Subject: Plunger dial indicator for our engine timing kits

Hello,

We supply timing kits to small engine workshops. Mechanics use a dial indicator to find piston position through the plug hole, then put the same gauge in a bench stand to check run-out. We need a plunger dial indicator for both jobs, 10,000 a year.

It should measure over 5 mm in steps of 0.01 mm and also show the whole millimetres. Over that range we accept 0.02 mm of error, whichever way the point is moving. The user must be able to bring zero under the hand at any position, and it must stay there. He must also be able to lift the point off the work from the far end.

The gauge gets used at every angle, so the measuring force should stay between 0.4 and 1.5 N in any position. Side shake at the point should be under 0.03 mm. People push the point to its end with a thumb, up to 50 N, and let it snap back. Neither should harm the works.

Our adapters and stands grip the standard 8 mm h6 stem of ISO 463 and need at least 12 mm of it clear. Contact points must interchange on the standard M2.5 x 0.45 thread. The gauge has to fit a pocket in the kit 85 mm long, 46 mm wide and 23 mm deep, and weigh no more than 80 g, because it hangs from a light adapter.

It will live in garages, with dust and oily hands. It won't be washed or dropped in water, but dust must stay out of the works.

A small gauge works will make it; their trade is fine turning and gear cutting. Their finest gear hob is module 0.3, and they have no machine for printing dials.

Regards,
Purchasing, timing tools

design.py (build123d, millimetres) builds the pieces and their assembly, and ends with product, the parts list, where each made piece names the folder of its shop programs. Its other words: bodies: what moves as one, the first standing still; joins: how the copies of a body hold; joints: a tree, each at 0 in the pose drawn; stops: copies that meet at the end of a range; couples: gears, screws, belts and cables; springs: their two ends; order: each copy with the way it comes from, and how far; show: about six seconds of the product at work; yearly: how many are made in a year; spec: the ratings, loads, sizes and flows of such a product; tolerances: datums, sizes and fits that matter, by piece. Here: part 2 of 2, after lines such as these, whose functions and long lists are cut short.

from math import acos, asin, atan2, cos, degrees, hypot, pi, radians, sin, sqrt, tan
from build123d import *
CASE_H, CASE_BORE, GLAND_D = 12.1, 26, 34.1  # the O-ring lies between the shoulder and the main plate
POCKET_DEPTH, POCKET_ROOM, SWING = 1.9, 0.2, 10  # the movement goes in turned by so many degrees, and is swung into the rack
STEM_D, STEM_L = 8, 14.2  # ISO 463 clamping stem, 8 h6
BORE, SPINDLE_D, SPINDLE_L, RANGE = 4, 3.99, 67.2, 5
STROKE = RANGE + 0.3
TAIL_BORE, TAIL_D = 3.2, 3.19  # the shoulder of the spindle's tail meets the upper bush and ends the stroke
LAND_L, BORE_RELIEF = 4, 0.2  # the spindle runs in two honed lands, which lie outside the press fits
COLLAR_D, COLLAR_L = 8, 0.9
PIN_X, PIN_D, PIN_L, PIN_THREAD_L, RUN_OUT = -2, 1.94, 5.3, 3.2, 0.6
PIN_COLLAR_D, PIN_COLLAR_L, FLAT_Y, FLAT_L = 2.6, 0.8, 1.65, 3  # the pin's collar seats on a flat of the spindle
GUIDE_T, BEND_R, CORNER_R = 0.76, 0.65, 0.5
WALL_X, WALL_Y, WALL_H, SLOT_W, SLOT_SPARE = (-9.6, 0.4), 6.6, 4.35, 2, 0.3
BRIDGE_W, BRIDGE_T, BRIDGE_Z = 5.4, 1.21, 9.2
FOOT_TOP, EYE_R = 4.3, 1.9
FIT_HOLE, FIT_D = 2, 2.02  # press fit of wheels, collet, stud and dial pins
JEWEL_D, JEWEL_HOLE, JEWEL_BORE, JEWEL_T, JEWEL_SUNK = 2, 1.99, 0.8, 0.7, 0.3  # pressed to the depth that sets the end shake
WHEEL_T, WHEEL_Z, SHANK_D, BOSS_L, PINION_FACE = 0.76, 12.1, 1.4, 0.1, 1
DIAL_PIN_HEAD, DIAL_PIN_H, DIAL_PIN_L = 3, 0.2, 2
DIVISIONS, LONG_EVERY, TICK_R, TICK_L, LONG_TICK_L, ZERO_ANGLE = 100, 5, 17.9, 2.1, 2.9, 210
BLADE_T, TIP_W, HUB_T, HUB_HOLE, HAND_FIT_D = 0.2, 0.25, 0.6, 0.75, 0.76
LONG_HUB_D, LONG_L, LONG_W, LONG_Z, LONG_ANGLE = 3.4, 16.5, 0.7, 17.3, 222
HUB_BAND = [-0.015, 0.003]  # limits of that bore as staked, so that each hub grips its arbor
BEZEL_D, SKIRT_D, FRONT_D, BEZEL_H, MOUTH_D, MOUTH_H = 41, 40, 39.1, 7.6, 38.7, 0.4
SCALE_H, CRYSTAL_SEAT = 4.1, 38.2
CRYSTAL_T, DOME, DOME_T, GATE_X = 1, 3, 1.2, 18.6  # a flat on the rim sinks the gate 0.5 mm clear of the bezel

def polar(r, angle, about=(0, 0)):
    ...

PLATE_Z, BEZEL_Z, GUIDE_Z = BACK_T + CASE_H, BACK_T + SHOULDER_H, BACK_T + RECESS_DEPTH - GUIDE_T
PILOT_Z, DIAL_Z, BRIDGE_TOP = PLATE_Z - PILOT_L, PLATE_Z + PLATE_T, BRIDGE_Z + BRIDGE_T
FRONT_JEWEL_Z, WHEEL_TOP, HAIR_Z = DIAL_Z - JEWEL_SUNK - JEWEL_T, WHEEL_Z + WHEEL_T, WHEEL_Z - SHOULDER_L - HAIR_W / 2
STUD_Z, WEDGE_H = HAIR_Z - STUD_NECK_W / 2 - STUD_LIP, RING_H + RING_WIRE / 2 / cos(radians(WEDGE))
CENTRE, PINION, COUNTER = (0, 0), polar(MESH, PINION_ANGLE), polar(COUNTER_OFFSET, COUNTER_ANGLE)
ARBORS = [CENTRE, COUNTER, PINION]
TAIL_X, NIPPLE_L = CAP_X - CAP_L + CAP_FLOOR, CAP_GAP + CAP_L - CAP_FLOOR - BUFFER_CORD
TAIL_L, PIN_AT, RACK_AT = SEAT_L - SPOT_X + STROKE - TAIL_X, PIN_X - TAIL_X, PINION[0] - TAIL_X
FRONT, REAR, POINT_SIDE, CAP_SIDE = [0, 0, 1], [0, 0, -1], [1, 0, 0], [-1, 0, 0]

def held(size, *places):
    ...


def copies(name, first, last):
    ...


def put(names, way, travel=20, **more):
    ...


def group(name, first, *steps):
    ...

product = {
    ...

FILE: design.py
    "order": [
        {"put": ["Case-1"]}, put("Stem-1", POINT_SIDE), put("Upper bush-1", CAP_SIDE),  # a lap is then passed through both lands
        put("Spindle-1", POINT_SIDE, SPINDLE_L),
        # the spindle is still free to turn: its cross hole faces the open back while the pin is driven, and then swings to the side
        {"put": ["Guide pin-1"], "path": [[0, PIN_THREAD_L + RUN_OUT, 0], [0, 0, -CASE_H]]},
        {"put": ["Guide-1"], "path": [[0, FLAT_Y + PIN_L - WALL_Y + GUIDE_T + BOSS_L, 0], [0, 0, -CASE_H]]}, put(copies("Pan screw", 1, 2), REAR),
        group("cap", "Top cap-1", put("Top screw-1", CAP_SIDE)),
        put("Buffer-1", CAP_SIDE), put("@cap", CAP_SIDE), put("Contact point-1", POINT_SIDE),
        put("Return spring-1", FRONT),  # hooked over the lug and stretched to the pin's neck
        group("rim", "Bezel-1", put("Key pin-1", [*polar(1, ZERO_ANGLE), 0])),
        put("O-ring-1", FRONT), put("@rim", FRONT),
        group("rack gear", "Rack pinion-1", put("Drive wheel-1", FRONT)),
        group("counter gear", "Counter arbor-1", put("Counter wheel-1", FRONT), put("Hairspring-1", REAR), put("Collet-1", REAR)),
        group("bridge", "Bridge-1", put(copies("Jewel", 4, 6), FRONT)),
        group("movement", "Main plate-1", put(copies("Jewel", 1, 3), FRONT),
              *[put(names, REAR) for names in (copies("Pillar", 1, 2), "Stud-1", "Centre pinion-1", "@counter gear", "@rack gear", "@bridge",
                                               copies("Pan screw", 3, 4))],
              put("Inner dial-1", FRONT), put(copies("Dial pin", 1, 2), FRONT)),
        # a pin vice on the bare centre arbor winds the hairspring, and holds it while the pinion swings into the rack
        put("@movement", FRONT, turn={"at": [*CENTRE, PLATE_Z], "axis": FRONT, "angle": -SWING}), put(copies("Long screw", 1, 2), REAR),
        group("short pointer", "Short hand-1", put("Short hub-1", FRONT, 2)),
        group("long pointer", "Long hand-1", put("Long hub-1", FRONT, 2)),
        put("Scale ring-1", FRONT), put("@short pointer", FRONT), put("@long pointer", FRONT),  # a blade under the bridge backs their pivots
        put("Crystal-1", FRONT), put("Crystal ring-1", FRONT),  # fed into its groove one end first
        put("Back-1", REAR), put(copies("Sunk screw", 1, 3), REAR),
    ],

    "show": [
        {"move": {"bezel": LONG_ANGLE - ZERO_ANGLE}, "seconds": 0.8},
        {"move": {"spindle": 1}, "seconds": 1.4},
        {"move": {"spindle": RANGE}, "seconds": 2.4},
        {"move": {"spindle": 0}, "seconds": 2},
    ],
    "tolerances": {  # the spindle's play in its lapped lands, the ISO 463 stem, and the grip of jewels, pins and hands
        "Spindle": held("js5", [TAIL_D / 2, 0, TAIL_L / 2], [SPINDLE_D / 2, 0, SPINDLE_L - STEM_L]),
        "Stem": {"features": [{"at": [0, 0, STEM_L - LAND_L / 2], "size": "JS5"}, {"at": [STEM_D / 2, 0, STEM_L / 2], "size": "h6"}]},
        "Upper bush": held("JS5", [0, 0, COLLAR_L + NIPPLE_L - LAND_L / 2]),
        "Main plate": held("H6", *[[*at, FRONT_JEWEL_Z - PILOT_Z] for at in ARBORS]),
        "Bridge": held("H6", [*CENTRE, JEWEL_T], [*COUNTER, JEWEL_T], [*PINION, FOOT_TOP - JEWEL_T - BRIDGE_Z]),
        "Stud": held("h6", [FIT_D / 2, 0, PLATE_Z - STUD_Z]),
        "Dial pin": held("h6", [FIT_D / 2, 0, DIAL_PIN_L / 2]),
        **{name: held(HUB_BAND, [0, 0, -BLADE_T]) for name in ("Long hub", "Short hub")},
    },
    "spec": {
        "size": [75, BEZEL_D, BEZEL_Z + SCALE_H + DOME + DOME_T],
        "mates": [["Spindle-1", "M2.5"]],
        "work": [{"drive": "spindle", "by": "finger", "out": "long hand", "travel": 360 * STROKE}],
    },
}
